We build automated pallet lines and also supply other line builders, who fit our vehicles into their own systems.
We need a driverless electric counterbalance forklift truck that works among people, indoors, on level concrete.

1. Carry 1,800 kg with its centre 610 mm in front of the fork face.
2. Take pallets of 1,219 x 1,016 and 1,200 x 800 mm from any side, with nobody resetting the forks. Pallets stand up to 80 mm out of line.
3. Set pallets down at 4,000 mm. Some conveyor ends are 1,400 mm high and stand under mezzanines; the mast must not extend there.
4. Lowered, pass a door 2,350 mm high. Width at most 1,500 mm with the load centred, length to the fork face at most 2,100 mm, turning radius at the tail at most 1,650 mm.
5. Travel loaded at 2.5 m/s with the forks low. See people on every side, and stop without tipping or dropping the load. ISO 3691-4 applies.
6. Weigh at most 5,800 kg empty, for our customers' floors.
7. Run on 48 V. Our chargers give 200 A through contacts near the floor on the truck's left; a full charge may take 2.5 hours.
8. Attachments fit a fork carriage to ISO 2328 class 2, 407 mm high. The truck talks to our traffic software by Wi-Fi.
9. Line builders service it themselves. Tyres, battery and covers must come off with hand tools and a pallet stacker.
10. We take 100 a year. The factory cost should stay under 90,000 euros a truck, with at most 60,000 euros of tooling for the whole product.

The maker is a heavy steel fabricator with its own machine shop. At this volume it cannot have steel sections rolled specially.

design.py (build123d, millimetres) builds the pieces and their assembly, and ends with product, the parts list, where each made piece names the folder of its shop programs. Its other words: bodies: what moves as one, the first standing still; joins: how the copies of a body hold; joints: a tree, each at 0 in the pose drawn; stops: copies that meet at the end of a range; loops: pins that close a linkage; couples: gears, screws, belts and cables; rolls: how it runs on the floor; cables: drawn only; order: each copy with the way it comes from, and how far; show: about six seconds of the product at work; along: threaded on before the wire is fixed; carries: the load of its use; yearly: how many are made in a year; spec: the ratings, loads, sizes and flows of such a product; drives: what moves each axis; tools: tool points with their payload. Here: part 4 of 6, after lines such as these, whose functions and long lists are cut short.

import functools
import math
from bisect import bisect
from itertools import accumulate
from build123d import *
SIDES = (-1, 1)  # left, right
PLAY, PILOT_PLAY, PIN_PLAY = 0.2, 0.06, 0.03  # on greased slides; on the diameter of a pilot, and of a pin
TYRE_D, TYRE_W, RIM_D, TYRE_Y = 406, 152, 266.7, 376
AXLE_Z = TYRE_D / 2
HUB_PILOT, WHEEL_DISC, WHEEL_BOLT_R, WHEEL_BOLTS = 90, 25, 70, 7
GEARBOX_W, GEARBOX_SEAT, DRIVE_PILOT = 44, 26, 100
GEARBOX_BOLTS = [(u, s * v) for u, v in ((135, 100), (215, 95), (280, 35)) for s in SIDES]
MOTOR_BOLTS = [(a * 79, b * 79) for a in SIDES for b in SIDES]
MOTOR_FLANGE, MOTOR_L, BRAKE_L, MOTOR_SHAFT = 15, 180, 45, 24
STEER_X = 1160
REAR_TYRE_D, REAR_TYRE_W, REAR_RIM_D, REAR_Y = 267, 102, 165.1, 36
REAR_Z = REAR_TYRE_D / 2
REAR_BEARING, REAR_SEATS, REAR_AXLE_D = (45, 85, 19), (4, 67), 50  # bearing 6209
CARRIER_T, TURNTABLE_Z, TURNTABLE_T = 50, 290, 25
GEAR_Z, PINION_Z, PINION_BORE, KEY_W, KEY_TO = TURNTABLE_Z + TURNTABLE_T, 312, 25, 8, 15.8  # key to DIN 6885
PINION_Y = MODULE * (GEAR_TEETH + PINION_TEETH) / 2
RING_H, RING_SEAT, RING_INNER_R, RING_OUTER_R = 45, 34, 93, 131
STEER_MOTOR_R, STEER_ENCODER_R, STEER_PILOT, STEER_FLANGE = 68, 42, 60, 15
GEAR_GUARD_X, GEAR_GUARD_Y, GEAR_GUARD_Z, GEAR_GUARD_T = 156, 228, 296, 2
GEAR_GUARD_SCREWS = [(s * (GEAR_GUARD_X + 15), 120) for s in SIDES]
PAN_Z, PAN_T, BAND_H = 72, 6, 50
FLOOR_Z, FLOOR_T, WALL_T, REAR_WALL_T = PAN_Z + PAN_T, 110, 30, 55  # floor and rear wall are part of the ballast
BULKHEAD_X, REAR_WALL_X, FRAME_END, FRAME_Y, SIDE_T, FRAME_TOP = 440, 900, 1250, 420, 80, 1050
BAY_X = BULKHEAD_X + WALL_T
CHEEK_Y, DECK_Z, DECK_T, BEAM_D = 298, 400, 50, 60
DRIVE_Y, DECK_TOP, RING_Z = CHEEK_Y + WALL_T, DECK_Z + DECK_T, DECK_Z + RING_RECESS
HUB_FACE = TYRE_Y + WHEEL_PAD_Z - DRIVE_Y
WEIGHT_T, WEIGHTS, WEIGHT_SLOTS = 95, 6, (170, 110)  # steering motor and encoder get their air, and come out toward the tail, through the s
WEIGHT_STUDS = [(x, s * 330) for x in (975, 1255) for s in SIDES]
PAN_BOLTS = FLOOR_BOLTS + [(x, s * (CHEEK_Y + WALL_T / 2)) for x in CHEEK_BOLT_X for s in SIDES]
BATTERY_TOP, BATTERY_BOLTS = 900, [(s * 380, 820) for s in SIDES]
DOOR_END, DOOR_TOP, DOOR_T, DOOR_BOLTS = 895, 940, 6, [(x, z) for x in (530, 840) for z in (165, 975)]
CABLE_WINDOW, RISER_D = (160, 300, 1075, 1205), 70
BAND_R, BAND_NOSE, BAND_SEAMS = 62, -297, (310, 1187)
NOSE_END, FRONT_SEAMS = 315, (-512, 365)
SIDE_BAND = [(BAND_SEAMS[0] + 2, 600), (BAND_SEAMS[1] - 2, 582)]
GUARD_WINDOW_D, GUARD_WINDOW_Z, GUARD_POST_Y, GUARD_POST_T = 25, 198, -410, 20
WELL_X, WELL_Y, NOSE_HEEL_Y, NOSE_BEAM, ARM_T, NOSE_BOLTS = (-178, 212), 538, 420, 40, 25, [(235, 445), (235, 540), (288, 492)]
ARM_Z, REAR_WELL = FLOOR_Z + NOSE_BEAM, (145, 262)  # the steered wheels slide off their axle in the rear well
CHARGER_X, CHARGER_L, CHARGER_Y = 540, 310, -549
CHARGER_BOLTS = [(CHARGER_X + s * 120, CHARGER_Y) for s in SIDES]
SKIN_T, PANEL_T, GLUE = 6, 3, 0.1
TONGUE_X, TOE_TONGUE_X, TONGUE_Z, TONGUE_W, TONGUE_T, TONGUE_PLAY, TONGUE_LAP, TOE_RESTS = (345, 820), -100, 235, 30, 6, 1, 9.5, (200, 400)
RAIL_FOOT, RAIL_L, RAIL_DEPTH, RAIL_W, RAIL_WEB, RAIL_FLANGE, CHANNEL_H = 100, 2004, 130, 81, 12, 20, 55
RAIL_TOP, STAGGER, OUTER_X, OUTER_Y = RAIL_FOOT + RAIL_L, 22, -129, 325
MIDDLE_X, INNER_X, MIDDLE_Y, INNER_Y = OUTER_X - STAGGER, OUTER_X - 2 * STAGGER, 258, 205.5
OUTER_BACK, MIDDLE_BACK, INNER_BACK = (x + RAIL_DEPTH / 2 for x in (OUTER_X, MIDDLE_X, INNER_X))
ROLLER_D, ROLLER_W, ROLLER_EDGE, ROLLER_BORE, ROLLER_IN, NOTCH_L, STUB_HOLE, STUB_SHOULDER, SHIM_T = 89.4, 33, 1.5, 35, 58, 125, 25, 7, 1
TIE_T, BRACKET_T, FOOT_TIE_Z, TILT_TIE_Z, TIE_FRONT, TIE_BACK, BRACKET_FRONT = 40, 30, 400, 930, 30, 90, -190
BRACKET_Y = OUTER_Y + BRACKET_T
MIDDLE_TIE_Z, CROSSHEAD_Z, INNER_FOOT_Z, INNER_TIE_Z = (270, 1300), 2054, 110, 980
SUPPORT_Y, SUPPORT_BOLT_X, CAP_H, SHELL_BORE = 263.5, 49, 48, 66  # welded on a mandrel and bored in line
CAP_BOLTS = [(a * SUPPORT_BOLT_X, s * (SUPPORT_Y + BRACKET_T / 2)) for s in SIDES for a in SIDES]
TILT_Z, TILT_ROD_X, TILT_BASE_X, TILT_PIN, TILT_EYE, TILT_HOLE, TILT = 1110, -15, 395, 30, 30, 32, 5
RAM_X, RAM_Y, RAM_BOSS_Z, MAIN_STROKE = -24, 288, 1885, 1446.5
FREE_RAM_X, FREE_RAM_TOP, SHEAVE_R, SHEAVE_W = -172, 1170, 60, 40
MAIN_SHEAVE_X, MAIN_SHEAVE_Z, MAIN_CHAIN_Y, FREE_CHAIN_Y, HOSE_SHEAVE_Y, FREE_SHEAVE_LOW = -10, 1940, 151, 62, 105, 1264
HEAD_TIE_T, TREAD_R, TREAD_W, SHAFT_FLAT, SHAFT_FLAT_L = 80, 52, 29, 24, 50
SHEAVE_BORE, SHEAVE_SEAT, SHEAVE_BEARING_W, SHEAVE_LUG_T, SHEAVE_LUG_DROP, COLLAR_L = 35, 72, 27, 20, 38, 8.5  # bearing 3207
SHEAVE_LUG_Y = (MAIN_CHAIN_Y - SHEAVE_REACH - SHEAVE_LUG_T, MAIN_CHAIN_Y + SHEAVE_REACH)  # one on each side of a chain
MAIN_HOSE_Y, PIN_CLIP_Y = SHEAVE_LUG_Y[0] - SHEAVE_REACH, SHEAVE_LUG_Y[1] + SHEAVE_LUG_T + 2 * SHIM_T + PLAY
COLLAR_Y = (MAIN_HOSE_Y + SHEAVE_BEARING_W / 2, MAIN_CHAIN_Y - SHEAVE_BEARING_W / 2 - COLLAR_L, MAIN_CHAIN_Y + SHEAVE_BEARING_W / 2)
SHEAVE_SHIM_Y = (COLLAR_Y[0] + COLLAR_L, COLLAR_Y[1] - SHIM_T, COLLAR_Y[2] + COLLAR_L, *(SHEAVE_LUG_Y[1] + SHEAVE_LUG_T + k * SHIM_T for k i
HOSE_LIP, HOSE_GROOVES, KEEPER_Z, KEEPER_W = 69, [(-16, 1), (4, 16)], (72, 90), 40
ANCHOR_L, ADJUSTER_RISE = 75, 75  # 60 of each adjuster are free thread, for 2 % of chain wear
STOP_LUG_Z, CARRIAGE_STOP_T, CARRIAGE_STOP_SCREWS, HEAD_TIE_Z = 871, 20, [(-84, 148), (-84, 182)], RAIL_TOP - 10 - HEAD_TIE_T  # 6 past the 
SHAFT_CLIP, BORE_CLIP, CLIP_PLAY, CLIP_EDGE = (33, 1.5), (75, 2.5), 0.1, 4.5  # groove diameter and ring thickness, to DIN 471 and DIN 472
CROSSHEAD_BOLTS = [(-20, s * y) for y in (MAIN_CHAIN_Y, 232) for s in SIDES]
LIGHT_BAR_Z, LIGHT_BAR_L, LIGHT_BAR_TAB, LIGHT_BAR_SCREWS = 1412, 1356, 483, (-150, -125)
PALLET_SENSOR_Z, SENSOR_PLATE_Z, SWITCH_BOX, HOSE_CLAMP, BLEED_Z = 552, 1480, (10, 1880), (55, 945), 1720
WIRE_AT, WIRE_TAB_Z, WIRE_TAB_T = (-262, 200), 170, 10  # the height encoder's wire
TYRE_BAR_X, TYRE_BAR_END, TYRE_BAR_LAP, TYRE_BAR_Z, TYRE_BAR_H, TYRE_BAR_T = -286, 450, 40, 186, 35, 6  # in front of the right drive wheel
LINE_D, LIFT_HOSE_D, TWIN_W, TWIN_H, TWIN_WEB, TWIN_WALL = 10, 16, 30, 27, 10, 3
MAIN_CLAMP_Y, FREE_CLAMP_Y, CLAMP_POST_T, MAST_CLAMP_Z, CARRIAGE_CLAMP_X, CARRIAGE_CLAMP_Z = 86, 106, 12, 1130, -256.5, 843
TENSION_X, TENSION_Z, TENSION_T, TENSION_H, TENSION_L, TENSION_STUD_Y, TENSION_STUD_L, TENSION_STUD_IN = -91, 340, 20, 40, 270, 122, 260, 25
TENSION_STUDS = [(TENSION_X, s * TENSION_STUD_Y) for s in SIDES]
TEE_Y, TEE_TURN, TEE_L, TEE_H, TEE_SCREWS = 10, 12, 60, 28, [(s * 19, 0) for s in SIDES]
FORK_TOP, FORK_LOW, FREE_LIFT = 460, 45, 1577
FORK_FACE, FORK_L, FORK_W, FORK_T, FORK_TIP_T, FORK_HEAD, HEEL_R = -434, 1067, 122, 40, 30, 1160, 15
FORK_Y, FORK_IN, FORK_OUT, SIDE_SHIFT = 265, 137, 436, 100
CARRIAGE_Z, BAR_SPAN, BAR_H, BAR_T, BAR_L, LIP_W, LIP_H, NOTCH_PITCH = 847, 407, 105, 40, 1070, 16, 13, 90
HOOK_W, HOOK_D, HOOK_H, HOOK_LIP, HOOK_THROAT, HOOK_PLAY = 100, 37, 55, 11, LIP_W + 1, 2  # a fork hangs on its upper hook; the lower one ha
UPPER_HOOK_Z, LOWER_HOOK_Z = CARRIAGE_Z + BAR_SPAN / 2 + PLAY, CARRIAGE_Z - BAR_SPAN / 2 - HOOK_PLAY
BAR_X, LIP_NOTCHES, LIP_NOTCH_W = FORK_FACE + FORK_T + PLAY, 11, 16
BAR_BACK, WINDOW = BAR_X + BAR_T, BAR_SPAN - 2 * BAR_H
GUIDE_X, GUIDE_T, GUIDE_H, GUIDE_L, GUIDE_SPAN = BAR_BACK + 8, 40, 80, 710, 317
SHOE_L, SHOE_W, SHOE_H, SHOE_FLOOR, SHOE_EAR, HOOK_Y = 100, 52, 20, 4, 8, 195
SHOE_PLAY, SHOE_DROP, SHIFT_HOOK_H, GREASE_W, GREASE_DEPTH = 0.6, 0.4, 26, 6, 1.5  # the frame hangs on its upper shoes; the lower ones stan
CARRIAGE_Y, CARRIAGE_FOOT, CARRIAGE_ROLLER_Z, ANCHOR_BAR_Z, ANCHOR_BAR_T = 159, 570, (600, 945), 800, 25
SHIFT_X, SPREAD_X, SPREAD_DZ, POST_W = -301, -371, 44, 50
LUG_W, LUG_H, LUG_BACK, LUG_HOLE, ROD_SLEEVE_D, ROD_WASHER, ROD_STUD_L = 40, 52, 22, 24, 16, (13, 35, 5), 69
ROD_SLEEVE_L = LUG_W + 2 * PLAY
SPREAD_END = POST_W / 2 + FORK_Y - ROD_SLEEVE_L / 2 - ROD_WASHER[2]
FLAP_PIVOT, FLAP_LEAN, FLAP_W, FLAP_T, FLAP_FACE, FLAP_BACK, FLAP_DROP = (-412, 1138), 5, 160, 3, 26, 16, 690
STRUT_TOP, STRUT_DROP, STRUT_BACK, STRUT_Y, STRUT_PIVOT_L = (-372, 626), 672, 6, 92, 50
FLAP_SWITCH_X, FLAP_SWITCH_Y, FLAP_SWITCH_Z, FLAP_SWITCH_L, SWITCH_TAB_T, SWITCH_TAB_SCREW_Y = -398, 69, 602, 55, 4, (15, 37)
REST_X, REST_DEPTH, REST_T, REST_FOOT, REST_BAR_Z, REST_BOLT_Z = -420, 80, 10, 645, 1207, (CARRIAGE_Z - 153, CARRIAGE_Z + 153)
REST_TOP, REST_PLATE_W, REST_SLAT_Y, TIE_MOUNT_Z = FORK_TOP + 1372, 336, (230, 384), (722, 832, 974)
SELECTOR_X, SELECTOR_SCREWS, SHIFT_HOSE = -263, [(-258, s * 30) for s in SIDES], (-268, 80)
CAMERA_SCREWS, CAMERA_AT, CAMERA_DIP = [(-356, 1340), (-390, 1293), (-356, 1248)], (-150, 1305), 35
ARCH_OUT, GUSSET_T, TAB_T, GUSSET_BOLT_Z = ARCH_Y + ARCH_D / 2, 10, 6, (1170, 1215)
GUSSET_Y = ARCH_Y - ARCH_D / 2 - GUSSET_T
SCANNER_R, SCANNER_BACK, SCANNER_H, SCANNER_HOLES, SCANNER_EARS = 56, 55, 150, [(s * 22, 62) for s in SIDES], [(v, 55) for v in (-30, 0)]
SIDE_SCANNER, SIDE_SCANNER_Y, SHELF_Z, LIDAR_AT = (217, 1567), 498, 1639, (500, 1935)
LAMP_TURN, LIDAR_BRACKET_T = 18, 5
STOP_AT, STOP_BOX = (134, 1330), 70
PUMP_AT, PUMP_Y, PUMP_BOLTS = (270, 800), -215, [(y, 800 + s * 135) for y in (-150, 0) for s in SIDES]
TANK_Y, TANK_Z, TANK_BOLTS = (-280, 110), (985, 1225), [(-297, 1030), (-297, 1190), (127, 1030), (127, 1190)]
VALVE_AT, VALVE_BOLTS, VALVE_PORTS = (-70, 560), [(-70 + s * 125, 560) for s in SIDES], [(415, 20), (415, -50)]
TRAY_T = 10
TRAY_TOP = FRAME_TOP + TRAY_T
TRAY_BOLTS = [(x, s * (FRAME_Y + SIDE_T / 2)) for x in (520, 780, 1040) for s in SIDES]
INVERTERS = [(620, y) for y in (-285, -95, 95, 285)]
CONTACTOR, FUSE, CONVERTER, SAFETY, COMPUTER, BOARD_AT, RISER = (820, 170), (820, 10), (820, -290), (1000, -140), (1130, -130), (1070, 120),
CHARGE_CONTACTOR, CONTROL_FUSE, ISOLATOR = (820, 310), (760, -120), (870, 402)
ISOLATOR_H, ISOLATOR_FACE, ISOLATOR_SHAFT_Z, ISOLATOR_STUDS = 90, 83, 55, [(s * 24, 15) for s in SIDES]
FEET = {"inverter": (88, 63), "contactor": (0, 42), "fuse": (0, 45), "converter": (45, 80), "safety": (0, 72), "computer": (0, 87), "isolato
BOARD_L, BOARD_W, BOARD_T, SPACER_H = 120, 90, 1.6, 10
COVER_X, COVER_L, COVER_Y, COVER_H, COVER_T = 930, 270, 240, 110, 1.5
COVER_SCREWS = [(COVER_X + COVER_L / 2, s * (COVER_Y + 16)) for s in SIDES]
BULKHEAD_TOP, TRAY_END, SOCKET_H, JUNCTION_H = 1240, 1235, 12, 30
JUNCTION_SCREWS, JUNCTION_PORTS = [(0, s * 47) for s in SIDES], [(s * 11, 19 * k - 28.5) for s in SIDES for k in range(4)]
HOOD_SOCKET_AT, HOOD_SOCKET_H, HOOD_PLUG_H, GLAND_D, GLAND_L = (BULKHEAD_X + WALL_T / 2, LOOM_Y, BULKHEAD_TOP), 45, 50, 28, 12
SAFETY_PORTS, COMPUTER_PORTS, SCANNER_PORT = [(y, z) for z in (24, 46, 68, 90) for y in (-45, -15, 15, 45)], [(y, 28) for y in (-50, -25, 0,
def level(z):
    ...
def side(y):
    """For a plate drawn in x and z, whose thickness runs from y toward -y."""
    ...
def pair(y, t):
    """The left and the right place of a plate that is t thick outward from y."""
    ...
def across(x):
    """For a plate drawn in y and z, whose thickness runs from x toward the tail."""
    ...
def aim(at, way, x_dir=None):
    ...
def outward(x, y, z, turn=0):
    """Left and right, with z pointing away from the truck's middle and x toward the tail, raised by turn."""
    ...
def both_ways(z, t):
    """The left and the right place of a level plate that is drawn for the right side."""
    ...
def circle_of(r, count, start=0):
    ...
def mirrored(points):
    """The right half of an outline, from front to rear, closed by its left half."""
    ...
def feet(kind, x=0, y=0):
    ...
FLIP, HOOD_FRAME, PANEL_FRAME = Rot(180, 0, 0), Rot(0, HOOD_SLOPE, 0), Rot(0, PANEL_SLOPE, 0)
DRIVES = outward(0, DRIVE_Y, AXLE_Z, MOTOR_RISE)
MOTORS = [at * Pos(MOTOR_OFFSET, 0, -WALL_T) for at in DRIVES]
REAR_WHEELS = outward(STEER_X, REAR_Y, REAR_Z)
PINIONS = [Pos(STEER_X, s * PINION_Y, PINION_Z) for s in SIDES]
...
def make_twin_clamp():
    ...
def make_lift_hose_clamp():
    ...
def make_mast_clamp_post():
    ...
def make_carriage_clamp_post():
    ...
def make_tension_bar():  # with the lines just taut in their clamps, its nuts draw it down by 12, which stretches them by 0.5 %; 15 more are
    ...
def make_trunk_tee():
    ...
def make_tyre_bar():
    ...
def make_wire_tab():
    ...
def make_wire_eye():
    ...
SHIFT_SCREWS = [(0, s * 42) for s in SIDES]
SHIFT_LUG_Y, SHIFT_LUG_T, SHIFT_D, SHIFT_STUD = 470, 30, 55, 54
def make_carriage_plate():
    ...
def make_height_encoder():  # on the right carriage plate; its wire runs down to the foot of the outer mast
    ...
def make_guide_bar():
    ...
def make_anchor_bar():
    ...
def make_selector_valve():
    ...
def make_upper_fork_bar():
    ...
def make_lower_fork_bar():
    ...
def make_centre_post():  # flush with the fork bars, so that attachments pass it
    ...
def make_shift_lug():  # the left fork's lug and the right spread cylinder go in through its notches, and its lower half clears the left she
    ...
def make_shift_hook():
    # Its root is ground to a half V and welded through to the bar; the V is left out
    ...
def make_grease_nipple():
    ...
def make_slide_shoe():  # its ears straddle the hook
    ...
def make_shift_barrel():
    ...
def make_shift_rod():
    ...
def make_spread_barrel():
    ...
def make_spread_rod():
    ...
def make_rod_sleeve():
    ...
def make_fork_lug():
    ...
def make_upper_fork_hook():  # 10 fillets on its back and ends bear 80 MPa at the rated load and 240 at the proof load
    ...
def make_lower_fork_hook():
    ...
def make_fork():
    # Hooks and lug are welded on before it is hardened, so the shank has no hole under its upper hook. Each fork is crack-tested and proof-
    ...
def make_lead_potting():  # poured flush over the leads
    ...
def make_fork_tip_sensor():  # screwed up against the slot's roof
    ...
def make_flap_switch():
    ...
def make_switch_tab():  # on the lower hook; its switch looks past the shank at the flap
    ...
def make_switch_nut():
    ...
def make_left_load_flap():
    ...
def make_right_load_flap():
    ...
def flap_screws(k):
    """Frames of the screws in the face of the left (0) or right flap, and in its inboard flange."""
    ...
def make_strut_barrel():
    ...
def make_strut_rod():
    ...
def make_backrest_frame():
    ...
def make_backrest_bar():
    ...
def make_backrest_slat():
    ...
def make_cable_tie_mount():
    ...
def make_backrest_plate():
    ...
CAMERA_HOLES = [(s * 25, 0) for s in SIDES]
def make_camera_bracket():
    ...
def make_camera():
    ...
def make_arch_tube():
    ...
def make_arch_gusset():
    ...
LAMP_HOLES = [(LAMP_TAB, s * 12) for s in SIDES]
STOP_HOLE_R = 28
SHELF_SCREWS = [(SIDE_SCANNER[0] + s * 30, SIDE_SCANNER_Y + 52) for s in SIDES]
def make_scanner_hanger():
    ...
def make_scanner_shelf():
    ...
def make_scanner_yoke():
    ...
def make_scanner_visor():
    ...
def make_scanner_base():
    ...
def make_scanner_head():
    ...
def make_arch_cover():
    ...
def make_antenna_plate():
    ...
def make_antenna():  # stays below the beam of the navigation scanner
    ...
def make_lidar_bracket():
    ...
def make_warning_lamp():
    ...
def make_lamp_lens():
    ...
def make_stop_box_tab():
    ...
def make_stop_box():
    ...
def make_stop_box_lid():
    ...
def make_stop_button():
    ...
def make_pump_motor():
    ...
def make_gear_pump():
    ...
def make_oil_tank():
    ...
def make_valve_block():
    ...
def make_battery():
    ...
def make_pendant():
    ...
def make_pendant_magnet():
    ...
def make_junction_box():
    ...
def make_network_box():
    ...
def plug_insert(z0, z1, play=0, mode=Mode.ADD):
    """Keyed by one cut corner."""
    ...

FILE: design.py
def make_hood_socket():  # beside the screws of the front hood stay, within reach from the mast
    with BuildPart() as unit:
        block(-WALL_T / 2, WALL_T / 2, -55, 55, 0, 4, 5)
        block(-WALL_T / 2, WALL_T / 2, -39, 39, 4, HOOD_SOCKET_H, 4)
        block(-WALL_T / 2 - 10, -WALL_T / 2, -30, 30, HOOD_SOCKET_H - 12, HOOD_SOCKET_H - 2, 3)  # locking lever
        boss(GLAND_D, 0, GLAND_L, [(0, HOOD_SOCKET_H / 2)], across(WALL_T / 2))
        plug_insert(HOOD_SOCKET_H - 15, HOOD_SOCKET_H, PLAY / 4, Mode.SUBTRACT)
        holes(6.6, 0, 4, JUNCTION_SCREWS)
    return unit.part


def make_hood_plug():
    with BuildPart() as unit:
        block(-WALL_T / 2, WALL_T / 2, -39, 39, 0, HOOD_PLUG_H, 4)
        boss(GLAND_D, HOOD_PLUG_H, HOOD_PLUG_H + GLAND_L)
        plug_insert(-14, 0)
    return unit.part


def make_electrics_tray():
    with BuildPart() as tray:
        block(BAY_X + 5, TRAY_END, -492, 492, 0, TRAY_T, 20)
        holes(RISER_D, 0, TRAY_T, [RISER])
        for s in SIDES:
            block(TRAY_END - 32, TRAY_END + 20, s * PINION_Y - 30, s * PINION_Y + 30, 0, TRAY_T, 10, Mode.SUBTRACT)
        holes(11, 0, TRAY_T, TRAY_BOLTS)
        holes(8, 0, TRAY_T, [(at.position.X, at.position.Y) for at in stay_screws()])
        holes(6, 0, TRAY_T, [p for at in INVERTERS for p in feet("inverter", *at)] + COVER_SCREWS + unit_screws())
        holes(3, 0, TRAY_T, feet("board", *BOARD_AT))
    return tray.part


def unit_screws():
    units = (("contactor", CONTACTOR), ("contactor", CHARGE_CONTACTOR), ("fuse", FUSE), ("fuse", CONTROL_FUSE), ("converter", CONVERTER), ("safety", SAFETY), ("computer", COMPUTER), ("isolator", ISOLATOR))
    return [p for kind, at in units for p in feet(kind, *at)]


def make_tray_grommet():
    r = RISER_D / 2
    with BuildPart() as grommet:
        turned([(r - 4, -3, 1.5), (r + 4, -3), (r + 4, 0), (r, 0), (r, TRAY_T), (r + 4, TRAY_T), (r + 4, TRAY_T + 3), (r - 4, TRAY_T + 3, 1.5)])
    return grommet.part


def make_window_edging():
    y0, y1, z0, z1 = CABLE_WINDOW
    with BuildPart() as edging:
        block(y0 + 0.05, y1 - 0.05, z0 + 0.05, z1 - 0.05, 0, WALL_T, 30)
        block(y0 + 2, y1 - 2, z0 + 2, z1 - 2, 0, WALL_T, 28, Mode.SUBTRACT)
    return edging.part


def electric_unit(kind, length, width, height, studs=(), top=(), front=(), back=()):
    a, b = FEET[kind]
    with BuildPart() as unit:
        block(-max(a + 10, length / 2), max(a + 10, length / 2), -b - 10, b + 10, 0, 6, 4)
        block(-length / 2, length / 2, -width / 2, width / 2, 6, height, 3)
        for points, at in ((studs, level(height)), (top, level(height)), (front, across(-length / 2 - SOCKET_H)), (back, across(length / 2))):
            if points:
                sockets(points, at)
        holes(6.6, 0, 6, feet(kind))
    return unit.part


def make_inverter():
    return electric_unit("inverter", 156, 140, 66, [(55, s * 35) for s in SIDES] + [(-55, 40 * k) for k in (-1, 0, 1)], [(0, 40 * k) for k in (-1, 0, 1)])


def make_contactor():
    return electric_unit("contactor", 64, 64, 90, [(0, s * 18) for s in SIDES], back=[(0, 40)])


def make_fuse_holder():
    return electric_unit("fuse", 40, 70, 36, [(0, s * 24) for s in SIDES])


def make_isolator():
    with BuildPart() as unit:
        block(-60, 60, -12, ISOLATOR_FACE, 0, 6, 4)
        block(-40, 40, -12, ISOLATOR_FACE, 6, ISOLATOR_H, 4)
        sockets(ISOLATOR_STUDS, level(ISOLATOR_H))
        holes(6.6, 0, 6, feet("isolator"))
    return unit.part


def make_isolator_key():  # stands out through the right shell
    with BuildPart() as unit:
        boss(22, -48, 0, [(0, ISOLATOR_SHAFT_Z)], side(ISOLATOR_FACE))
        block(-16, 16, ISOLATOR_FACE + 48, ISOLATOR_FACE + 70, ISOLATOR_SHAFT_Z - 4, ISOLATOR_SHAFT_Z + 4, 5)
    return unit.part


def make_converter():
    return electric_unit("converter", 110, 140, 55, [(-35, s * 25) for s in SIDES], [(35, 0), (35, -40)])


def make_safety_controller():
    return electric_unit("safety", 90, 124, 102, front=SAFETY_PORTS)


def make_navigation_computer():
    return electric_unit("computer", 120, 154, 70, back=COMPUTER_PORTS)


def make_control_cover():
    y, t = COVER_Y, COVER_T
    with BuildPart() as cover:
        slab(strap([(-y - 28, t / 2), (-y, t / 2, 1.5 * t), (-y, COVER_H, 1.5 * t), (y, COVER_H, 1.5 * t), (y, t / 2, 1.5 * t), (y + 28, t / 2)], t), COVER_L, across(0))
        holes(6.6, 0, t, [(x - COVER_X, v) for x, v in COVER_SCREWS])
        for k in range(6):
            block(45 + 34 * k, 53 + 34 * k, -190, -60, COVER_H - t, COVER_H + t, 3.5, Mode.SUBTRACT)
    return cover.part


def make_lamp_board():
    with BuildPart() as board:
        block(-BOARD_L / 2, BOARD_L / 2, -BOARD_W / 2, BOARD_W / 2, 0, BOARD_T)
        holes(3.2, 0, BOARD_T, feet("board"))
    return board.part


def make_board_spacer():
    with BuildPart() as spacer:
        hexagon(5.5, 0, SPACER_H)
        boss(3, -6, 0)
        holes(3, SPACER_H - 7, SPACER_H)
    return spacer.part


# ---------------------------------------------------------------- standard fasteners

CAP_HEAD = {3: (5.5, 2.5), 5: (8.5, 4), 6: (10, 5), 8: (13, 6), 10: (16, 8), 12: (18, 10), 16: (24, 14)}  # head, socket
HEX_HEAD = {6: (10, 4), 8: (13, 5.3), 10: (16, 6.4), 12: (18, 7.5), 14: (21, 8.8), 16: (24, 10)}  # flats, height
BUTTON_HEAD = {5: (9.5, 2.75, 3), 6: (10.5, 3.3, 4), 8: (14, 4.4, 5)}  # head, height, socket
NUT = {6: (10, 5.2, 7), 10: (16, 8.4, 11.4), 12: (18, 10.8, 14.4), 16: (24, 14.8, 19.6), 20: (30, 18, 24)}  # flats, height, height with its nylon insert
SHOULDER = {8: (6, 11, 13, 5.5), 12: (10, 16, 18, 9)}  # thread, its length, head, its height


@functools.cache
def cap_screw(d, length):
    with BuildPart() as screw:
        boss(d, -length, 0)
        boss(CAP_HEAD[d][0], 0, d)
        hexagon(CAP_HEAD[d][1], 0.45 * d, d, Mode.SUBTRACT)
    return screw.part


@functools.cache
def hex_bolt(d, length):
    with BuildPart() as screw:
        boss(d, -length, 0)
        hexagon(HEX_HEAD[d][0], 0, HEX_HEAD[d][1])
    return screw.part


@functools.cache
def button_screw(d, length):
    head, height, socket = BUTTON_HEAD[d]
    with BuildPart() as screw:
        turned([(0, -length), (d / 2, -length), (d / 2, 0), (head / 2, 0), (head / 2, 0.2 * height), (0.4 * head, 0.65 * height), (0.65 * socket, height), (0, height)])
        hexagon(socket, 0.4 * height, height, Mode.SUBTRACT)
    return screw.part


@functools.cache
def flat_screw(d, length):
    with BuildPart() as screw:
        turned([(0, -length), (d / 2, -length), (d / 2, -0.62 * d), (1.12 * d, 0), (0, 0)])
        hexagon(0.6 * d, -0.4 * d, 0, Mode.SUBTRACT)
    return screw.part


@functools.cache
def shoulder_screw(d, length):
    """ISO 7379; the shoulder bears at z = 0."""
    thread, run, head, height = SHOULDER[d]
    with BuildPart() as screw:
        boss(thread, -run, 0)
        boss(d - 0.03, 0, length)
        boss(head, length, length + height)
        hexagon(d / 2, length + 0.4 * height, length + height, Mode.SUBTRACT)
    return screw.part


@functools.cache
def nut(d):
    flats, height, top = NUT[d]
    with BuildPart() as part:
        hexagon(flats, 0, height)
        boss(0.94 * flats, height, top)
        holes(d, 0, top)
    return part.part


def plain_nut(d):
    with BuildPart() as part:
        hexagon(NUT[d][0], 0, NUT[d][1])
        holes(d, 0, NUT[d][1])
    return part.part


def clinch_nut():
    with BuildPart() as part:
        turned([(3, -0.9), (4.35, -0.9), (4.35, 0), (5.5, 0), (5.5, 4), (3, 4)])
    return part.part


def stud(d, length):
    with BuildPart() as part:
        boss(d, -length, 0)
    return part.part


def laid(piece, places):
    return [at * piece for at in places]


def spots(frames, points, z=0, flip=False):
    """Frames for the screws of a pattern, in each of the given frames."""
    return [at * Pos(x, y, z) * Rot(180 * flip, 0, 0) for at in frames for x, y in points]


def rail_at(x, y, s):
    return aim((x, y, RAIL_FOOT), (0, -s, 0), (0, 0, 1))


if __name__ == "__main__":
    STEER, FRONT = Pos(STEER_X, 0, 0), [across(BULKHEAD_X)]
    PIVOTS = [at * Pos(0, AXLE_Z) for at in pair(SUPPORT_Y, BRACKET_T)]
    ROD_ENDS = [at * level(SPREAD_END) for at in SPREAD_CYLINDERS]
    SWITCH = outward(SWITCH_BOX[0], BRACKET_Y, SWITCH_BOX[1])[0]
    CLAMP = outward(HOSE_CLAMP[0], BRACKET_Y, HOSE_CLAMP[1])[0]
    SENSOR_PLATE = outward(0, OUTER_Y, SENSOR_PLATE_Z)[0]
    SHIFT = outward(SHIFT_X, CARRIAGE_Y, CARRIAGE_Z)[0]

    ENCODER = outward(SHIFT_X, CARRIAGE_Y, CARRIAGE_Z)[1]
    ARMS, CARRIAGE_STOPS = both_ways(ARM_Z, ARM_T), both_ways(HEAD_TIE_Z - CARRIAGE_STOP_T, CARRIAGE_STOP_T)
    STRUT_FEET = outward(strut_foot()[0], FORK_Y + FLAP_W / 2, strut_foot()[1])
    TRAY = [level(TRAY_TOP)]
    CLINCHES = [latch_place(s)[0] * clinch_seat() for s in SIDES]
    DEVICES = [at * level(z) for at, z in zip(panel_devices(), [0, 0] + 3 * [PANEL_T + GLUE])]
    BAND_TURN = math.degrees(math.atan2(SIDE_BAND[1][1] - SIDE_BAND[0][1], SIDE_BAND[1][0] - SIDE_BAND[0][0]))
    assembly = Compound(children=[
        level(FLOOR_Z) * make_floor_plate(),  # Floor plate-1
        across(BULKHEAD_X) * make_bulkhead(),  # Bulkhead-1
        pair(FRAME_Y, SIDE_T)[0] * make_side_plate(),  # Side plate-1
        pair(FRAME_Y, SIDE_T)[1] * make_door_frame(),  # Door frame-1
        side(FRAME_Y + SIDE_T + DOOR_T) * make_battery_door(),  # Battery door-1
        *laid(hex_bolt(10, 20), spots([side(FRAME_Y + SIDE_T + DOOR_T)], DOOR_BOLTS, flip=True)),  # Door bolt
        across(REAR_WALL_X) * make_rear_wall(),  # Rear wall-1
        level(DECK_Z) * make_steering_deck(),  # Steering deck-1
        *laid(make_drive_cheek(), pair(CHEEK_Y, WALL_T)),  # Drive cheek
        *laid(make_guard_arm(), ARMS),  # Guard arm
        side(0) * Pos(0, AXLE_Z) * make_axle_beam(),  # Axle beam-1
        *laid(make_tilt_lug(), pair(OUTER_Y, BRACKET_T)),  # Tilt lug
        *laid(make_tilt_stub(), TILT_STUBS),  # Tilt stub
        *laid(make_counterweight(), [level(DECK_TOP + k * WEIGHT_T) for k in range(WEIGHTS)]),  # Counterweight
        *laid(stud(20, 640), spots([level(DECK_TOP + WEIGHTS * WEIGHT_T + 28)], WEIGHT_STUDS)),  # Counterweight stud
        *laid(ring(21, 37, 3), spots([level(DECK_TOP + WEIGHTS * WEIGHT_T)], WEIGHT_STUDS)),  # Counterweight washer
        *laid(nut(20), spots([level(DECK_TOP + WEIGHTS * WEIGHT_T + 3)], WEIGHT_STUDS)),  # Counterweight nut
        # Base guard
        level(PAN_Z) * make_guard_pan(),  # Guard pan-1
        level(PAN_Z) * make_left_nose_pan(),  # Left nose pan-1
        level(PAN_Z) * make_right_nose_pan(),  # Right nose pan-1
        level(FLOOR_Z) * make_left_nose_beam(),  # Left nose beam-1
        level(FLOOR_Z) * make_right_nose_beam(),  # Right nose beam-1
        *laid(hex_bolt(12, 50), [Pos(x, s * y, ARM_Z + ARM_T) for s in SIDES for x, y in NOSE_BOLTS]),  # Nose bolt
        Pos(BAND_NOSE, -NOSE_END, FLOOR_Z) * Rot(0, 0, -90) * make_left_front_band(),  # Left front band-1
        Pos(BAND_NOSE, NOSE_END, FLOOR_Z) * Rot(0, 0, 90) * make_right_front_band(),  # Right front band-1
        level(FLOOR_Z) * make_left_nose_band(),  # Left nose band-1
        level(FLOOR_Z) * make_right_nose_band(),  # Right nose band-1
        *laid(make_side_band(), [Pos(SIDE_BAND[0][0], s * SIDE_BAND[0][1], FLOOR_Z) * Rot(0, 0, s * BAND_TURN) for s in SIDES]),  # Side band
        level(FLOOR_Z) * make_tail_band(),  # Tail band-1
        side(GUARD_POST_Y + GUARD_POST_T / 2) * make_front_guard_post(),  # Front guard post-1
        GUARD_POSTS[1] * make_guard_post(),  # Guard post-1
        *laid(make_skirt_post(), skirt_post_places()[:4] + skirt_post_places()[5:]),  # Skirt post
        skirt_post_places()[4] * make_toe_post(),  # Toe post-1
        *laid(hex_bolt(12, 25), spots([level(PAN_Z)], PAN_BOLTS, flip=True)),  # Pan bolt
        make_scanner_guard(),  # Scanner guard-1
        *laid(make_toe_rest(), [TOE * Pos(0, PAN_T / 2) * across(run) for run in TOE_RESTS]),  # Toe rest
        *laid(button_screw(8, 20), guard_screws()),  # Guard screw
        *laid(make_floor_scanner_bracket(), FLOOR_MOUNTS),  # Floor scanner bracket
        *laid(cap_screw(6, 10), floor_screws()),  # Floor bracket screw
        Pos(CHARGER_X, CHARGER_Y, FLOOR_Z) * make_charge_plate(),  # Charge plate-1
        *laid(button_screw(8, 20), spots([level(PAN_Z)], CHARGER_BOLTS, flip=True)),  # Charge plate screw
        # Traction
        *laid(make_gearbox_housing(), DRIVES),  # Gearbox housing
        *laid(make_gearbox_hub(), DRIVES),  # Gearbox hub
        *laid(make_gearbox_pinion(), MOTORS),  # Gearbox pinion
        *laid(cap_screw(16, 50), spots(DRIVES, GEARBOX_BOLTS, GEARBOX_SEAT)),  # Gearbox screw
        *laid(make_traction_stator(), MOTORS),  # Traction stator
        *laid(make_traction_rotor(), MOTORS),  # Traction rotor
        *laid(make_traction_brake(), MOTORS),  # Traction brake
        *laid(make_traction_encoder(), MOTORS),  # Traction encoder
        *laid(cap_screw(10, 35), spots(MOTORS, MOTOR_BOLTS, -MOTOR_FLANGE, True)),  # Motor screw
        *laid(make_drive_wheel(), [at * level(TYRE_Y - DRIVE_Y) for at in DRIVES]),  # Drive wheel
        *laid(make_drive_tyre(), [at * level(TYRE_Y - DRIVE_Y) for at in DRIVES]),  # Drive tyre
        *laid(hex_bolt(14, 45), spots(DRIVES, circle_of(WHEEL_BOLT_R, WHEEL_BOLTS), HUB_FACE + WHEEL_DISC)),  # Wheel bolt
        # Steering
        STEER * level(RING_Z) * make_slewing_outer_ring(),  # Slewing outer ring-1
        STEER * level(RING_Z) * make_slewing_inner_ring(),  # Slewing inner ring-1
        *laid(cap_screw(10, 55), spots([STEER], circle_of(RING_OUTER_R, 8, 22.5), RING_Z - RING_SEAT, True)),  # Slewing ring screw
        STEER * level(GEAR_Z) * make_steering_gear(),  # Steering gear-1
        STEER * level(TURNTABLE_Z) * make_turntable(),  # Turntable-1
        *laid(cap_screw(12, 90), spots([STEER], circle_of(RING_INNER_R, 6, 30), TURNTABLE_Z, True)),  # Turntable screw
        STEER * side(CARRIER_T / 2) * make_wheel_carrier(),  # Wheel carrier-1
        STEER * side(0) * Pos(0, REAR_Z) * make_rear_axle(),  # Rear axle-1
        *laid(make_axle_collar(), outward(STEER_X, CARRIER_T / 2, REAR_Z)),  # Axle collar
        *laid(make_bearing_sleeve(), [at * level(REAR_SEATS[0] + REAR_BEARING[2]) for at in REAR_WHEELS]),  # Bearing sleeve
        *laid(make_rear_hub(), REAR_WHEELS),  # Rear hub
        *laid(make_rear_tyre(), REAR_WHEELS),  # Rear tyre
        *laid(make_wheel_bearing_inner(), [at * level(z) for at in REAR_WHEELS for z in REAR_SEATS]),  # Wheel bearing inner
        *laid(make_wheel_bearing_outer(), [at * level(z) for at in REAR_WHEELS for z in REAR_SEATS]),  # Wheel bearing outer
        *laid(make_axle_nut(), [at * level(REAR_SEATS[1] + REAR_BEARING[2]) for at in REAR_WHEELS]),  # Axle nut
        *laid(make_hub_cap(), [at * level(REAR_TYRE_W) for at in REAR_WHEELS]),  # Hub cap
        STEER_UNITS[0] * make_steering_gearmotor(),  # Steering gearmotor-1
        PINIONS[0] * make_steering_shaft(),  # Gearmotor shaft-1
        *laid(cap_screw(10, 30), spots(STEER_UNITS[:1], circle_of(STEER_MOTOR_R, 4), STEER_FLANGE)),  # Gearmotor screw
        STEER_UNITS[1] * make_steering_encoder(),  # Steering encoder-1
        PINIONS[1] * make_steering_shaft(),  # Encoder shaft-1
        *laid(cap_screw(6, 25), spots(STEER_UNITS[1:], circle_of(STEER_ENCODER_R, 2), STEER_FLANGE)),  # Steering encoder screw
        *laid(make_steering_pinion(), PINIONS),  # Steering pinion
        *laid(make_end_washer(), [*(at * FLIP for at in PINIONS), *(at * level(2 + TILT_EYE + PLAY) for at in TILT_STUBS)]),  # End washer
        *laid(hex_bolt(10, 20), [*(at * FLIP * level(4) for at in PINIONS), *(at * level(6 + TILT_EYE + PLAY) for at in TILT_STUBS)]),  # End washer bolt
        *laid(make_gear_guard(), GEAR_GUARDS),  # Gear guard
        *laid(cap_screw(6, 12), spots(GEAR_GUARDS, GEAR_GUARD_SCREWS, DECK_Z - GEAR_GUARD_T, True)),  # Gear guard screw
        # Outer mast
        rail_at(OUTER_X, -OUTER_Y, -1) * make_left_outer_rail(),  # Left outer rail-1
        rail_at(OUTER_X, OUTER_Y, 1) * make_right_outer_rail(),  # Right outer rail-1
        *laid(make_mast_head_plate(), pair(OUTER_Y, BRACKET_T)),  # Mast head plate
        side(0) * Pos(115, 2050) * make_mast_head_tube(),  # Mast head tube-1
        *laid(make_tilt_bracket(), pair(OUTER_Y, BRACKET_T)),  # Tilt bracket
        level(TILT_TIE_Z) * make_tilt_tie(),  # Tilt tie-1
        level(FOOT_TIE_Z) * make_mast_foot_tie(),  # Mast foot tie-1
        *laid(make_mast_support(), PIVOTS),  # Mast support
        *laid(make_support_cap(), PIVOTS),  # Support cap
        *laid(make_half_shell(), [at * Rot(0, 0, turn) for turn in (0, 180) for at in PIVOTS]),  # Half shell
        *laid(cap_screw(12, 70), spots([level(AXLE_Z - CAP_H)], CAP_BOLTS, flip=True)),  # Support cap screw
        *laid(make_tilt_barrel(), TILT_CYLINDERS),  # Tilt barrel
        *laid(make_tilt_rod(), TILT_CYLINDERS),  # Tilt rod
        *laid(make_roller_stub(), ROLLERS),  # Roller stub
        *laid(make_roller_shim(), [at * level(STUB_SHOULDER - SHIM_T) for at in ROLLERS]),  # Roller shim
        *laid(make_mast_roller(), [at * level(STUB_SHOULDER) for at in ROLLERS]),  # Mast roller
        *laid(make_lift_barrel(), RAMS),  # Lift barrel
        *laid(make_lift_rod(), RAMS),  # Lift rod
        *laid(button_screw(8, 40), outward(RAM_X, BRACKET_Y, RAM_BOSS_Z)),  # Lift barrel screw
        *laid(make_bleed_screw(), outward(RAM_X, RAM_Y + 30, BLEED_Z)),  # Bleed screw
        *laid(make_light_bar(), LIGHT_BARS),  # Light bar
        *laid(make_light_bar_lens(), LIGHT_BARS),  # Light bar lens
        *laid(button_screw(6, 16), spots(LIGHT_BARS, [p for s in SIDES for p in light_bar_screws(s * LIGHT_BAR_TAB)], 3)),  # Light bar screw
        *laid(make_pallet_sensor_bracket(), PALLET_SENSORS),  # Pallet sensor bracket
        *laid(make_pallet_sensor(), PALLET_SENSORS),  # Pallet sensor
        *laid(make_pallet_sensor_plug(), PALLET_SENSORS),  # Pallet sensor plug
        *laid(button_screw(5, 12), spots(PALLET_SENSORS, PALLET_SCREWS, 80)),  # Pallet sensor screw
        SENSOR_PLATE * make_tilt_sensor_plate(),  # Tilt sensor plate-1
        SENSOR_PLATE * level(TAB_T) * make_tilt_sensor(),  # Tilt sensor-1
        *laid(cap_screw(5, 10), spots([SENSOR_PLATE], TILT_SENSOR_SCREWS, TAB_T + 4)),  # Tilt sensor screw
        SWITCH * make_mast_switch_box(),  # Mast switch box-1
        SWITCH * level(3) * button_screw(6, 16),  # Switch box screw-1
        CLAMP * make_hose_clamp(),  # Hose clamp-1
        CLAMP * level(36) * cap_screw(8, 50),  # Hose clamp screw-1
        level(WIRE_TAB_Z) * make_wire_tab(),  # Wire tab-1
        level(TYRE_BAR_Z) * make_tyre_bar(),  # Tyre bar-1
        *laid(make_mast_clamp_post(), spots([across(TIE_FRONT)], [(s * MAIN_CLAMP_Y, MAST_CLAMP_Z) for s in SIDES])),  # Mast clamp post
        Pos(*WIRE_AT, WIRE_TAB_Z + WIRE_TAB_T) * make_wire_eye(),  # Wire eye-1
        # Middle and inner stages
        rail_at(MIDDLE_X, -MIDDLE_Y, -1) * make_left_middle_rail(),  # Left middle rail-1
        rail_at(MIDDLE_X, MIDDLE_Y, 1) * make_right_middle_rail(),  # Right middle rail-1
        *laid(make_middle_tie(), [level(z) for z in MIDDLE_TIE_Z]),  # Middle tie
        level(CROSSHEAD_Z - TIE_T) * make_middle_head_tie(),  # Middle head tie-1
        *laid(make_sheave_lug(), [at * Pos(MAIN_SHEAVE_X, MAIN_SHEAVE_Z) for y in SHEAVE_LUG_Y for at in pair(y, SHEAVE_LUG_T)]),  # Sheave lug
        *laid(make_sheave_pin(), SHEAVE_PINS),  # Sheave pin
        *laid(stud(8, 20), [Pos(MAIN_SHEAVE_X, s * (y + SHEAVE_LUG_T / 2), MAIN_SHEAVE_Z - (SHEAVE_BORE - PIN_PLAY) / 2 - 20) * FLIP for y in SHEAVE_LUG_Y for s in SIDES]),  # Sheave pin screw
        *laid(make_sheave_collar(), [at * level(y) for at in SHEAVE_PINS for y in COLLAR_Y]),  # Sheave collar
        *laid(make_sheave_shim(), [at * level(y) for at in SHEAVE_PINS for y in SHEAVE_SHIM_Y]),  # Sheave shim
        level(CROSSHEAD_Z) * make_lift_crosshead(),  # Lift crosshead-1
        *laid(hex_bolt(16, 65), spots([level(CROSSHEAD_Z + TIE_T)], CROSSHEAD_BOLTS + [(RAM_X, s * RAM_Y) for s in SIDES])),  # Crosshead bolt
        rail_at(INNER_X, -INNER_Y, -1) * make_left_inner_rail(),  # Left inner rail-1
        rail_at(INNER_X, INNER_Y, 1) * make_right_inner_rail(),  # Right inner rail-1
        level(INNER_FOOT_Z) * make_inner_foot_plate(),  # Inner foot plate-1
        across(INNER_BACK - RAIL_DEPTH + 2) * Pos(0, FREE_RAM_Z) * make_ram_cradle(),  # Ram cradle-1
        level(INNER_TIE_Z) * make_inner_tie(),  # Inner tie-1
        level(HEAD_TIE_Z) * make_inner_head_tie(),  # Inner head tie-1
        *laid(make_carriage_stop(), CARRIAGE_STOPS),  # Carriage stop
        *laid(cap_screw(10, 100), spots([level(HEAD_TIE_Z + HEAD_TIE_T)], mirrored(CARRIAGE_STOP_SCREWS))),  # Carriage stop screw
        Pos(FREE_RAM_X, 0, FREE_RAM_Z) * make_free_lift_barrel(),  # Free lift barrel-1
        Pos(FREE_RAM_X, 0, FREE_RAM_Z) * make_free_lift_rod(),  # Free lift rod-1
        Pos(FREE_RAM_X, 0, INNER_FOOT_Z) * FLIP * hex_bolt(16, 65),  # Free lift foot bolt-1
        side(0) * Pos(FREE_RAM_X, FREE_SHEAVE_Z) * make_sheave_shaft(),  # Sheave shaft-1
        Pos(FREE_RAM_X, 0, FREE_SHEAVE_Z) * across(-KEEPER_W / 2) * make_sheave_keeper(),  # Sheave keeper-1
        Pos(FREE_RAM_X, 0, FREE_SHEAVE_Z + KEEPER_Z[1]) * hex_bolt(16, 140),  # Sheave shaft bolt-1
        *laid(make_sheave(), SHEAVES[:2] + SHEAVES[4:6]),  # Sheave
        *laid(make_hose_sheave(), SHEAVES[2:4] + SHEAVES[6:]),  # Hose sheave
        *laid(make_sheave_bearing(), SHEAVES),  # Sheave bearing
        *laid(circlip(62, *BORE_CLIP), [at * level(-SHEAVE_BEARING_W / 2) * FLIP for at in SHEAVES]),  # Bore circlip
        *laid(circlip(SHAFT_CLIP[0], 41, SHAFT_CLIP[1]), [*(at * level(PIN_CLIP_Y) for at in SHEAVE_PINS), *(at * level(SHEAVE_BEARING_W / 2) for at in SHEAVES[6:])]),  # Shaft circlip
        *laid(make_sheave_spacer(), [at * level(SHEAVE_BEARING_W / 2) for at in SHEAVES[4:6]]),  # Sheave spacer
        *laid(make_chain_anchor(), [Pos(x, s * y, z + t) for x, y, z, t in ANCHOR_SEATS[1::2] for s in SIDES]),  # Chain anchor
        *laid(make_chain_adjuster(), [Pos(x, s * y, z + t + ADJUSTER_RISE) for x, y, z, t in ANCHOR_SEATS[::2] for s in SIDES]),  # Chain adjuster
        *laid(plain_nut(16), [Pos(x, s * y, z + t) for x, y, z, t in ANCHOR_SEATS[::2] for s in SIDES]),  # Adjuster nut
        *laid(nut(16), [Pos(x, s * y, z) * FLIP for x, y, z, t in ANCHOR_SEATS for s in SIDES]),  # Anchor nut
        *laid(stud(10, TENSION_STUD_L), spots([level(FREE_RAM_Z - TENSION_STUD_IN + TENSION_STUD_L)], TENSION_STUDS)),  # Tension stud
        across(TENSION_X - TENSION_T / 2) * Pos(0, TENSION_Z) * make_tension_bar(),  # Tension bar-1
        *laid(plain_nut(10), spots([level(TENSION_Z - TENSION_H / 2)], TENSION_STUDS, flip=True)),  # Tension lock nut
        *laid(nut(10), spots([level(TENSION_Z + TENSION_H / 2)], TENSION_STUDS)),  # Tension nut
        *laid(make_lift_hose_clamp(), TWIN_CLAMPS[0:4:2]),  # Lift hose clamp
        *laid(make_twin_clamp(), TWIN_CLAMPS[1:4:2] + TWIN_CLAMPS[4:]),  # Twin clamp
        *laid(hex_bolt(6, 40), [at * level(TWIN_H + TWIN_WALL) for at in TWIN_CLAMPS]),  # Twin clamp bolt
        TEE * make_trunk_tee(),  # Trunk tee-1
        *laid(cap_screw(6, 14), spots([TEE], TEE_SCREWS, 4)),  # Trunk tee screw
        # Carriage and shift frame
        *laid(make_carriage_plate(), pair(CARRIAGE_Y - BRACKET_T, BRACKET_T)),  # Carriage plate
        *laid(make_guide_bar(), [side(0) * Pos(GUIDE_X, CARRIAGE_Z + s * (GUIDE_SPAN - GUIDE_H) / 2) for s in SIDES]),  # Guide bar
        level(ANCHOR_BAR_Z) * make_anchor_bar(),  # Anchor bar-1
        *laid(make_carriage_clamp_post(), spots([across(CARRIAGE_CLAMP_X - CLAMP_POST_T)], [(s * FREE_CLAMP_Y, CARRIAGE_CLAMP_Z) for s in SIDES])),  # Carriage clamp post
        level(ANCHOR_BAR_Z) * make_selector_valve(),  # Selector valve-1
        *laid(cap_screw(8, 75), spots([level(ANCHOR_BAR_Z - 60)], SELECTOR_SCREWS, flip=True)),  # Selector screw
        SHIFT * make_shift_barrel(),  # Shift barrel-1
        SHIFT * make_shift_rod(),  # Shift rod-1
        *laid(cap_screw(10, 25), spots([SHIFT], SHIFT_SCREWS, 10)),  # Shift barrel screw
        ENCODER * make_height_encoder(),  # Height encoder-1
        *laid(cap_screw(10, 25), spots([ENCODER], SHIFT_SCREWS, 10)),  # Height encoder screw
        SHIFT * level(SHIFT_LUG_Y - CARRIAGE_Y + SHIFT_LUG_T) * nut(16),  # Shift rod nut-1
        Pos(BAR_X, 0, CARRIAGE_Z + BAR_SPAN / 2) * Rot(0, 0, -90) * make_upper_fork_bar(),  # Upper fork bar-1
        Pos(BAR_X, 0, CARRIAGE_Z - BAR_SPAN / 2) * FLIP * Rot(0, 0, -90) * make_lower_fork_bar(),  # Lower fork bar-1
        side(-SHIFT_LUG_Y) * Pos(0, CARRIAGE_Z) * make_shift_lug(),  # Shift lug-1
        side(POST_W / 2) * Pos(0, CARRIAGE_Z) * make_centre_post(),  # Centre post-1
        *laid(make_shift_hook(), [at * side(SHOE_L / 2) for at in HOOKS]),  # Shift hook
        *laid(make_slide_shoe(), [at * Pos(BAR_BACK, 0, GUIDE_SPAN / 2 + SHOE_FLOOR) for at in HOOKS]),  # Slide shoe
        *laid(make_grease_nipple(), [at * Pos(GUIDE_X + GUIDE_T / 2, 0, GUIDE_SPAN / 2 + SHOE_FLOOR + SHIFT_HOOK_H) for at in HOOKS]),  # Grease nipple
        *laid(make_spread_barrel(), SPREAD_CYLINDERS),  # Spread barrel
        *laid(make_spread_rod(), SPREAD_CYLINDERS),  # Spread rod
        across(REST_X) * make_backrest_frame(),  # Backrest frame-1
        side(0) * Pos(REST_X, REST_BAR_Z) * make_backrest_bar(),  # Backrest bar-1
        *laid(make_backrest_slat(), [Pos(REST_X, s * y, REST_BAR_Z + REST_T) for y in REST_SLAT_Y for s in SIDES]),  # Backrest slat
        Pos(REST_X, 0, REST_BAR_Z + REST_T) * make_backrest_plate(),  # Backrest plate-1
        *laid(hex_bolt(16, 35), [outward(BAR_X + BAR_T / 2, BAR_L / 2 + REST_T, z)[k] for k in (0, 1) for z in REST_BOLT_Z]),  # Backrest bolt
        *laid(make_cable_tie_mount(), [outward(REST_X + REST_DEPTH - 12, BAR_L / 2 + REST_T, z)[k] for k in (0, 1) for z in TIE_MOUNT_Z] + hood_mounts()),  # Cable tie mount

        *laid(make_camera_bracket(), pair(BAR_L / 2 + REST_T, TAB_T)),  # Camera bracket
        *laid(button_screw(8, 16), [outward(x, BAR_L / 2 + REST_T + TAB_T, z)[k] for k in (0, 1) for x, z in CAMERA_SCREWS]),  # Camera bracket screw
        *laid(make_camera(), CAMERA_BODIES),  # Camera
        *laid(button_screw(5, 16), spots(CAMERAS, CAMERA_HOLES, -TAB_T, True)),  # Camera screw
        # Forks
        *laid(make_fork(), FORKS),  # Fork
        *laid(make_upper_fork_hook(), [at * Pos(FORK_BACK, UPPER_HOOK_Z) for at in FORKS]),  # Upper fork hook
        *laid(make_lower_fork_hook(), [at * Pos(FORK_BACK, LOWER_HOOK_Z) * FLIP for at in FORKS]),  # Lower fork hook
        *laid(make_fork_lug(), [at * Pos(SPREAD_X, z) for at, z in zip(FORKS, SPREAD_Z)]),  # Fork lug
        *laid(ring(*ROD_WASHER), [at * level(z) for at in ROD_ENDS for z in (0, ROD_WASHER[2] + ROD_SLEEVE_L)]),  # Rod washer
        *laid(make_rod_sleeve(), [at * level(ROD_WASHER[2]) for at in ROD_ENDS]),  # Rod sleeve
        *laid(nut(12), [at * level(2 * ROD_WASHER[2] + ROD_SLEEVE_L) for at in ROD_ENDS]),  # Rod nut
        *laid(make_lead_potting(), FORKS),  # Lead potting
        *laid(make_fork_tip_sensor(), [Pos(TIP_X, s * FORK_Y, TIP_Z) for s in SIDES]),  # Fork tip sensor
        *laid(flat_screw(5, 16), spots([Pos(0, s * FORK_Y, FORK_TOP) for s in SIDES], TIP_SCREWS)),  # Fork tip screw
        *laid(make_switch_tab(), SWITCH_TABS),  # Switch tab
        *laid(cap_screw(6, 14), spots(SWITCH_TABS, [(-y, 0) for y in SWITCH_TAB_SCREW_Y], SWITCH_TAB_T)),  # Switch tab screw
        *laid(make_flap_switch(), spots(SWITCH_TABS, [(-FLAP_SWITCH_Y, 0)], FLAP_SWITCH_X - HOOK_BACK)),  # Flap switch
        *laid(make_switch_nut(), [at * Pos(-FLAP_SWITCH_Y, 0) * face for at in SWITCH_TABS for face in (FLIP, level(SWITCH_TAB_T))]),  # Switch nut
        FLAPS[0] * make_left_load_flap(),  # Left load flap-1
        FLAPS[1] * make_right_load_flap(),  # Right load flap-1
        *laid(button_screw(5, 8), flap_screws(0) + flap_screws(1)),  # Flap screw
        *laid(shoulder_screw(12, 20), [Pos(0, s * FORK_Y) * at for s in SIDES for at in outward(FLAP_PIVOT[0], FORK_W / 2, FLAP_PIVOT[1])]),  # Flap pivot
        *laid(make_strut_barrel(), STRUTS),  # Strut barrel
        *laid(make_strut_rod(), STRUTS),  # Strut rod
        *laid(shoulder_screw(12, STRUT_PIVOT_L), outward(STRUT_TOP[0], FORK_Y + HOOK_W / 2, STRUT_TOP[1])),  # Strut top pivot
        *laid(shoulder_screw(8, 16), STRUT_FEET),  # Strut foot pivot
        *laid(nut(6), [at * level(-FLAP_T) * FLIP for at in STRUT_FEET]),  # Strut foot nut
        # Sensor arch
        make_arch_tube(),  # Arch tube-1
        *laid(make_arch_gusset(), pair(GUSSET_Y, GUSSET_T)),  # Arch gusset
        *laid(hex_bolt(12, 30), [outward(BULKHEAD_X + WALL_T / 2, GUSSET_Y + GUSSET_T, z)[k] for k in (0, 1) for z in GUSSET_BOLT_Z]),  # Arch bolt
        side(0) * make_arch_cover(),  # Arch cover-1
        make_lidar_bracket(),  # Lidar bracket-1
        ANTENNA * level(-2) * make_antenna_plate(),  # Antenna plate-1
        ANTENNA * make_antenna(),  # Antenna-1
        *laid(button_screw(6, 12), spots([ANTENNA], ANTENNA_SCREWS, -4, True)),  # Antenna screw
        *laid(make_scanner_hanger(), pair(ARCH_OUT, TAB_T)),  # Scanner hanger
        *laid(make_scanner_shelf(), [Pos(SIDE_SCANNER[0], s * (SHELF_SCREWS[0][1] - 14), SHELF_Z) for s in SIDES]),  # Scanner shelf
        *laid(make_stop_box_tab(), pair(ARCH_OUT, TAB_T)),  # Stop box tab
        *laid(make_scanner_yoke(), SIDE_SCANNERS),  # Scanner yoke
        *laid(hex_bolt(6, 16), [Pos(x, s * y, SHELF_Z + TAB_T) for s in SIDES for x, y in SHELF_SCREWS]),  # Yoke bolt
        *laid(clinch_nut(), [Pos(x, s * y, SHELF_Z - 4) * FLIP for s in SIDES for x, y in SHELF_SCREWS]),  # Yoke nut
        *laid(make_scanner_visor(), SIDE_SCANNERS),  # Scanner visor
        *laid(make_scanner_base(), SCANNERS),  # Scanner base
        *laid(make_scanner_head(), SCANNERS),  # Scanner head
        *laid(button_screw(5, 12), spots([at * side(-SCANNER_BACK - t) for at, t in zip(SCANNERS, 5 * [4] + [LIDAR_BRACKET_T])], SCANNER_HOLES)),  # Scanner screw
        *laid(button_screw(5, 10), [at * aim((s * (SCANNER_R + 4), y, z), (s, 0, 0)) for at in SIDE_SCANNERS for s in SIDES for y, z in SCANNER_EARS]),  # Yoke screw
        *laid(make_warning_lamp(), LAMPS),  # Warning lamp
        *laid(make_lamp_lens(), LAMPS),  # Lamp lens
        *laid(button_screw(5, 8), spots(LAMPS, LAMP_HOLES, 3)),  # Lamp screw
        *laid(make_stop_box(), STOPS),  # Stop box
        *laid(make_stop_box_lid(), STOPS),  # Stop box lid
        *laid(make_stop_button(), [at * level(58) for at in STOPS]),  # Box stop button
        *laid(button_screw(5, 16), spots(outward(STOP_AT[0], ARCH_OUT, STOP_AT[1]), circle_of(STOP_HOLE_R, 2), flip=True)),  # Stop box screw
        # Hydraulics and electrics
        make_pump_motor(),  # Pump motor-1
        aim((PUMP_AT[0], PUMP_Y + 290, PUMP_AT[1]), (0, 1, 0), (0, 0, 1)) * make_gear_pump(),  # Gear pump-1
        *laid(hex_bolt(12, 35), spots(FRONT, PUMP_BOLTS, -12, True)),  # Pump bolt
        make_oil_tank(),  # Oil tank-1
        *laid(cap_screw(8, 20), spots(FRONT, TANK_BOLTS, -4, True)),  # Tank screw
        make_valve_block(),  # Valve block-1
        *laid(cap_screw(10, 35), spots(FRONT, VALVE_BOLTS, -15, True)),  # Valve block screw
        make_battery(),  # Battery-1
        *laid(hex_bolt(12, 50), spots(FRONT, BATTERY_BOLTS, 0, True)),  # Battery bolt
        PENDANT * make_pendant(),  # Pendant-1
        *laid(make_pendant_magnet(), spots([PENDANT], PENDANT_MAGNETS)),  # Pendant magnet
        *laid(make_junction_box(), JUNCTIONS[:2]),  # Junction box
        *laid(make_network_box(), JUNCTIONS[2:]),  # Network box
        HOOD_SOCKET * make_hood_socket(),  # Hood socket-1
        HOOD_SOCKET * level(HOOD_SOCKET_H) * make_hood_plug(),  # Hood plug-1
        *laid(cap_screw(6, 14), spots([*JUNCTIONS, HOOD_SOCKET], JUNCTION_SCREWS, 4)),  # Junction box screw
        level(FRAME_TOP) * make_electrics_tray(),  # Electrics tray-1
        *laid(cap_screw(10, 25), spots(TRAY, TRAY_BOLTS)),  # Tray screw
        *laid(make_inverter(), spots(TRAY, INVERTERS)),  # Inverter
        *laid(make_contactor(), spots(TRAY, [CONTACTOR, CHARGE_CONTACTOR])),  # Contactor
        Pos(*FUSE, TRAY_TOP) * make_fuse_holder(),  # Main fuse-1
        Pos(*CONTROL_FUSE, TRAY_TOP) * make_fuse_holder(),  # Control fuse-1
        Pos(*ISOLATOR, TRAY_TOP) * make_isolator(),  # Isolator-1
        Pos(*ISOLATOR, TRAY_TOP) * make_isolator_key(),  # Isolator key-1
        Pos(*RISER, FRAME_TOP) * make_tray_grommet(),  # Tray grommet-1
        across(BULKHEAD_X) * make_window_edging(),  # Window edging-1
        Pos(*CONVERTER, TRAY_TOP) * make_converter(),  # Converter-1
        Pos(*SAFETY, TRAY_TOP) * make_safety_controller(),  # Safety controller-1
        Pos(*COMPUTER, TRAY_TOP) * make_navigation_computer(),  # Navigation computer-1
        *laid(cap_screw(6, 16), spots(TRAY, [p for at in INVERTERS for p in feet("inverter", *at)] + unit_screws(), 6)),  # Tray unit screw
        *laid(make_board_spacer(), spots(TRAY, feet("board", *BOARD_AT))),  # Board spacer
        Pos(*BOARD_AT, TRAY_TOP + SPACER_H) * make_lamp_board(),  # Lamp board-1
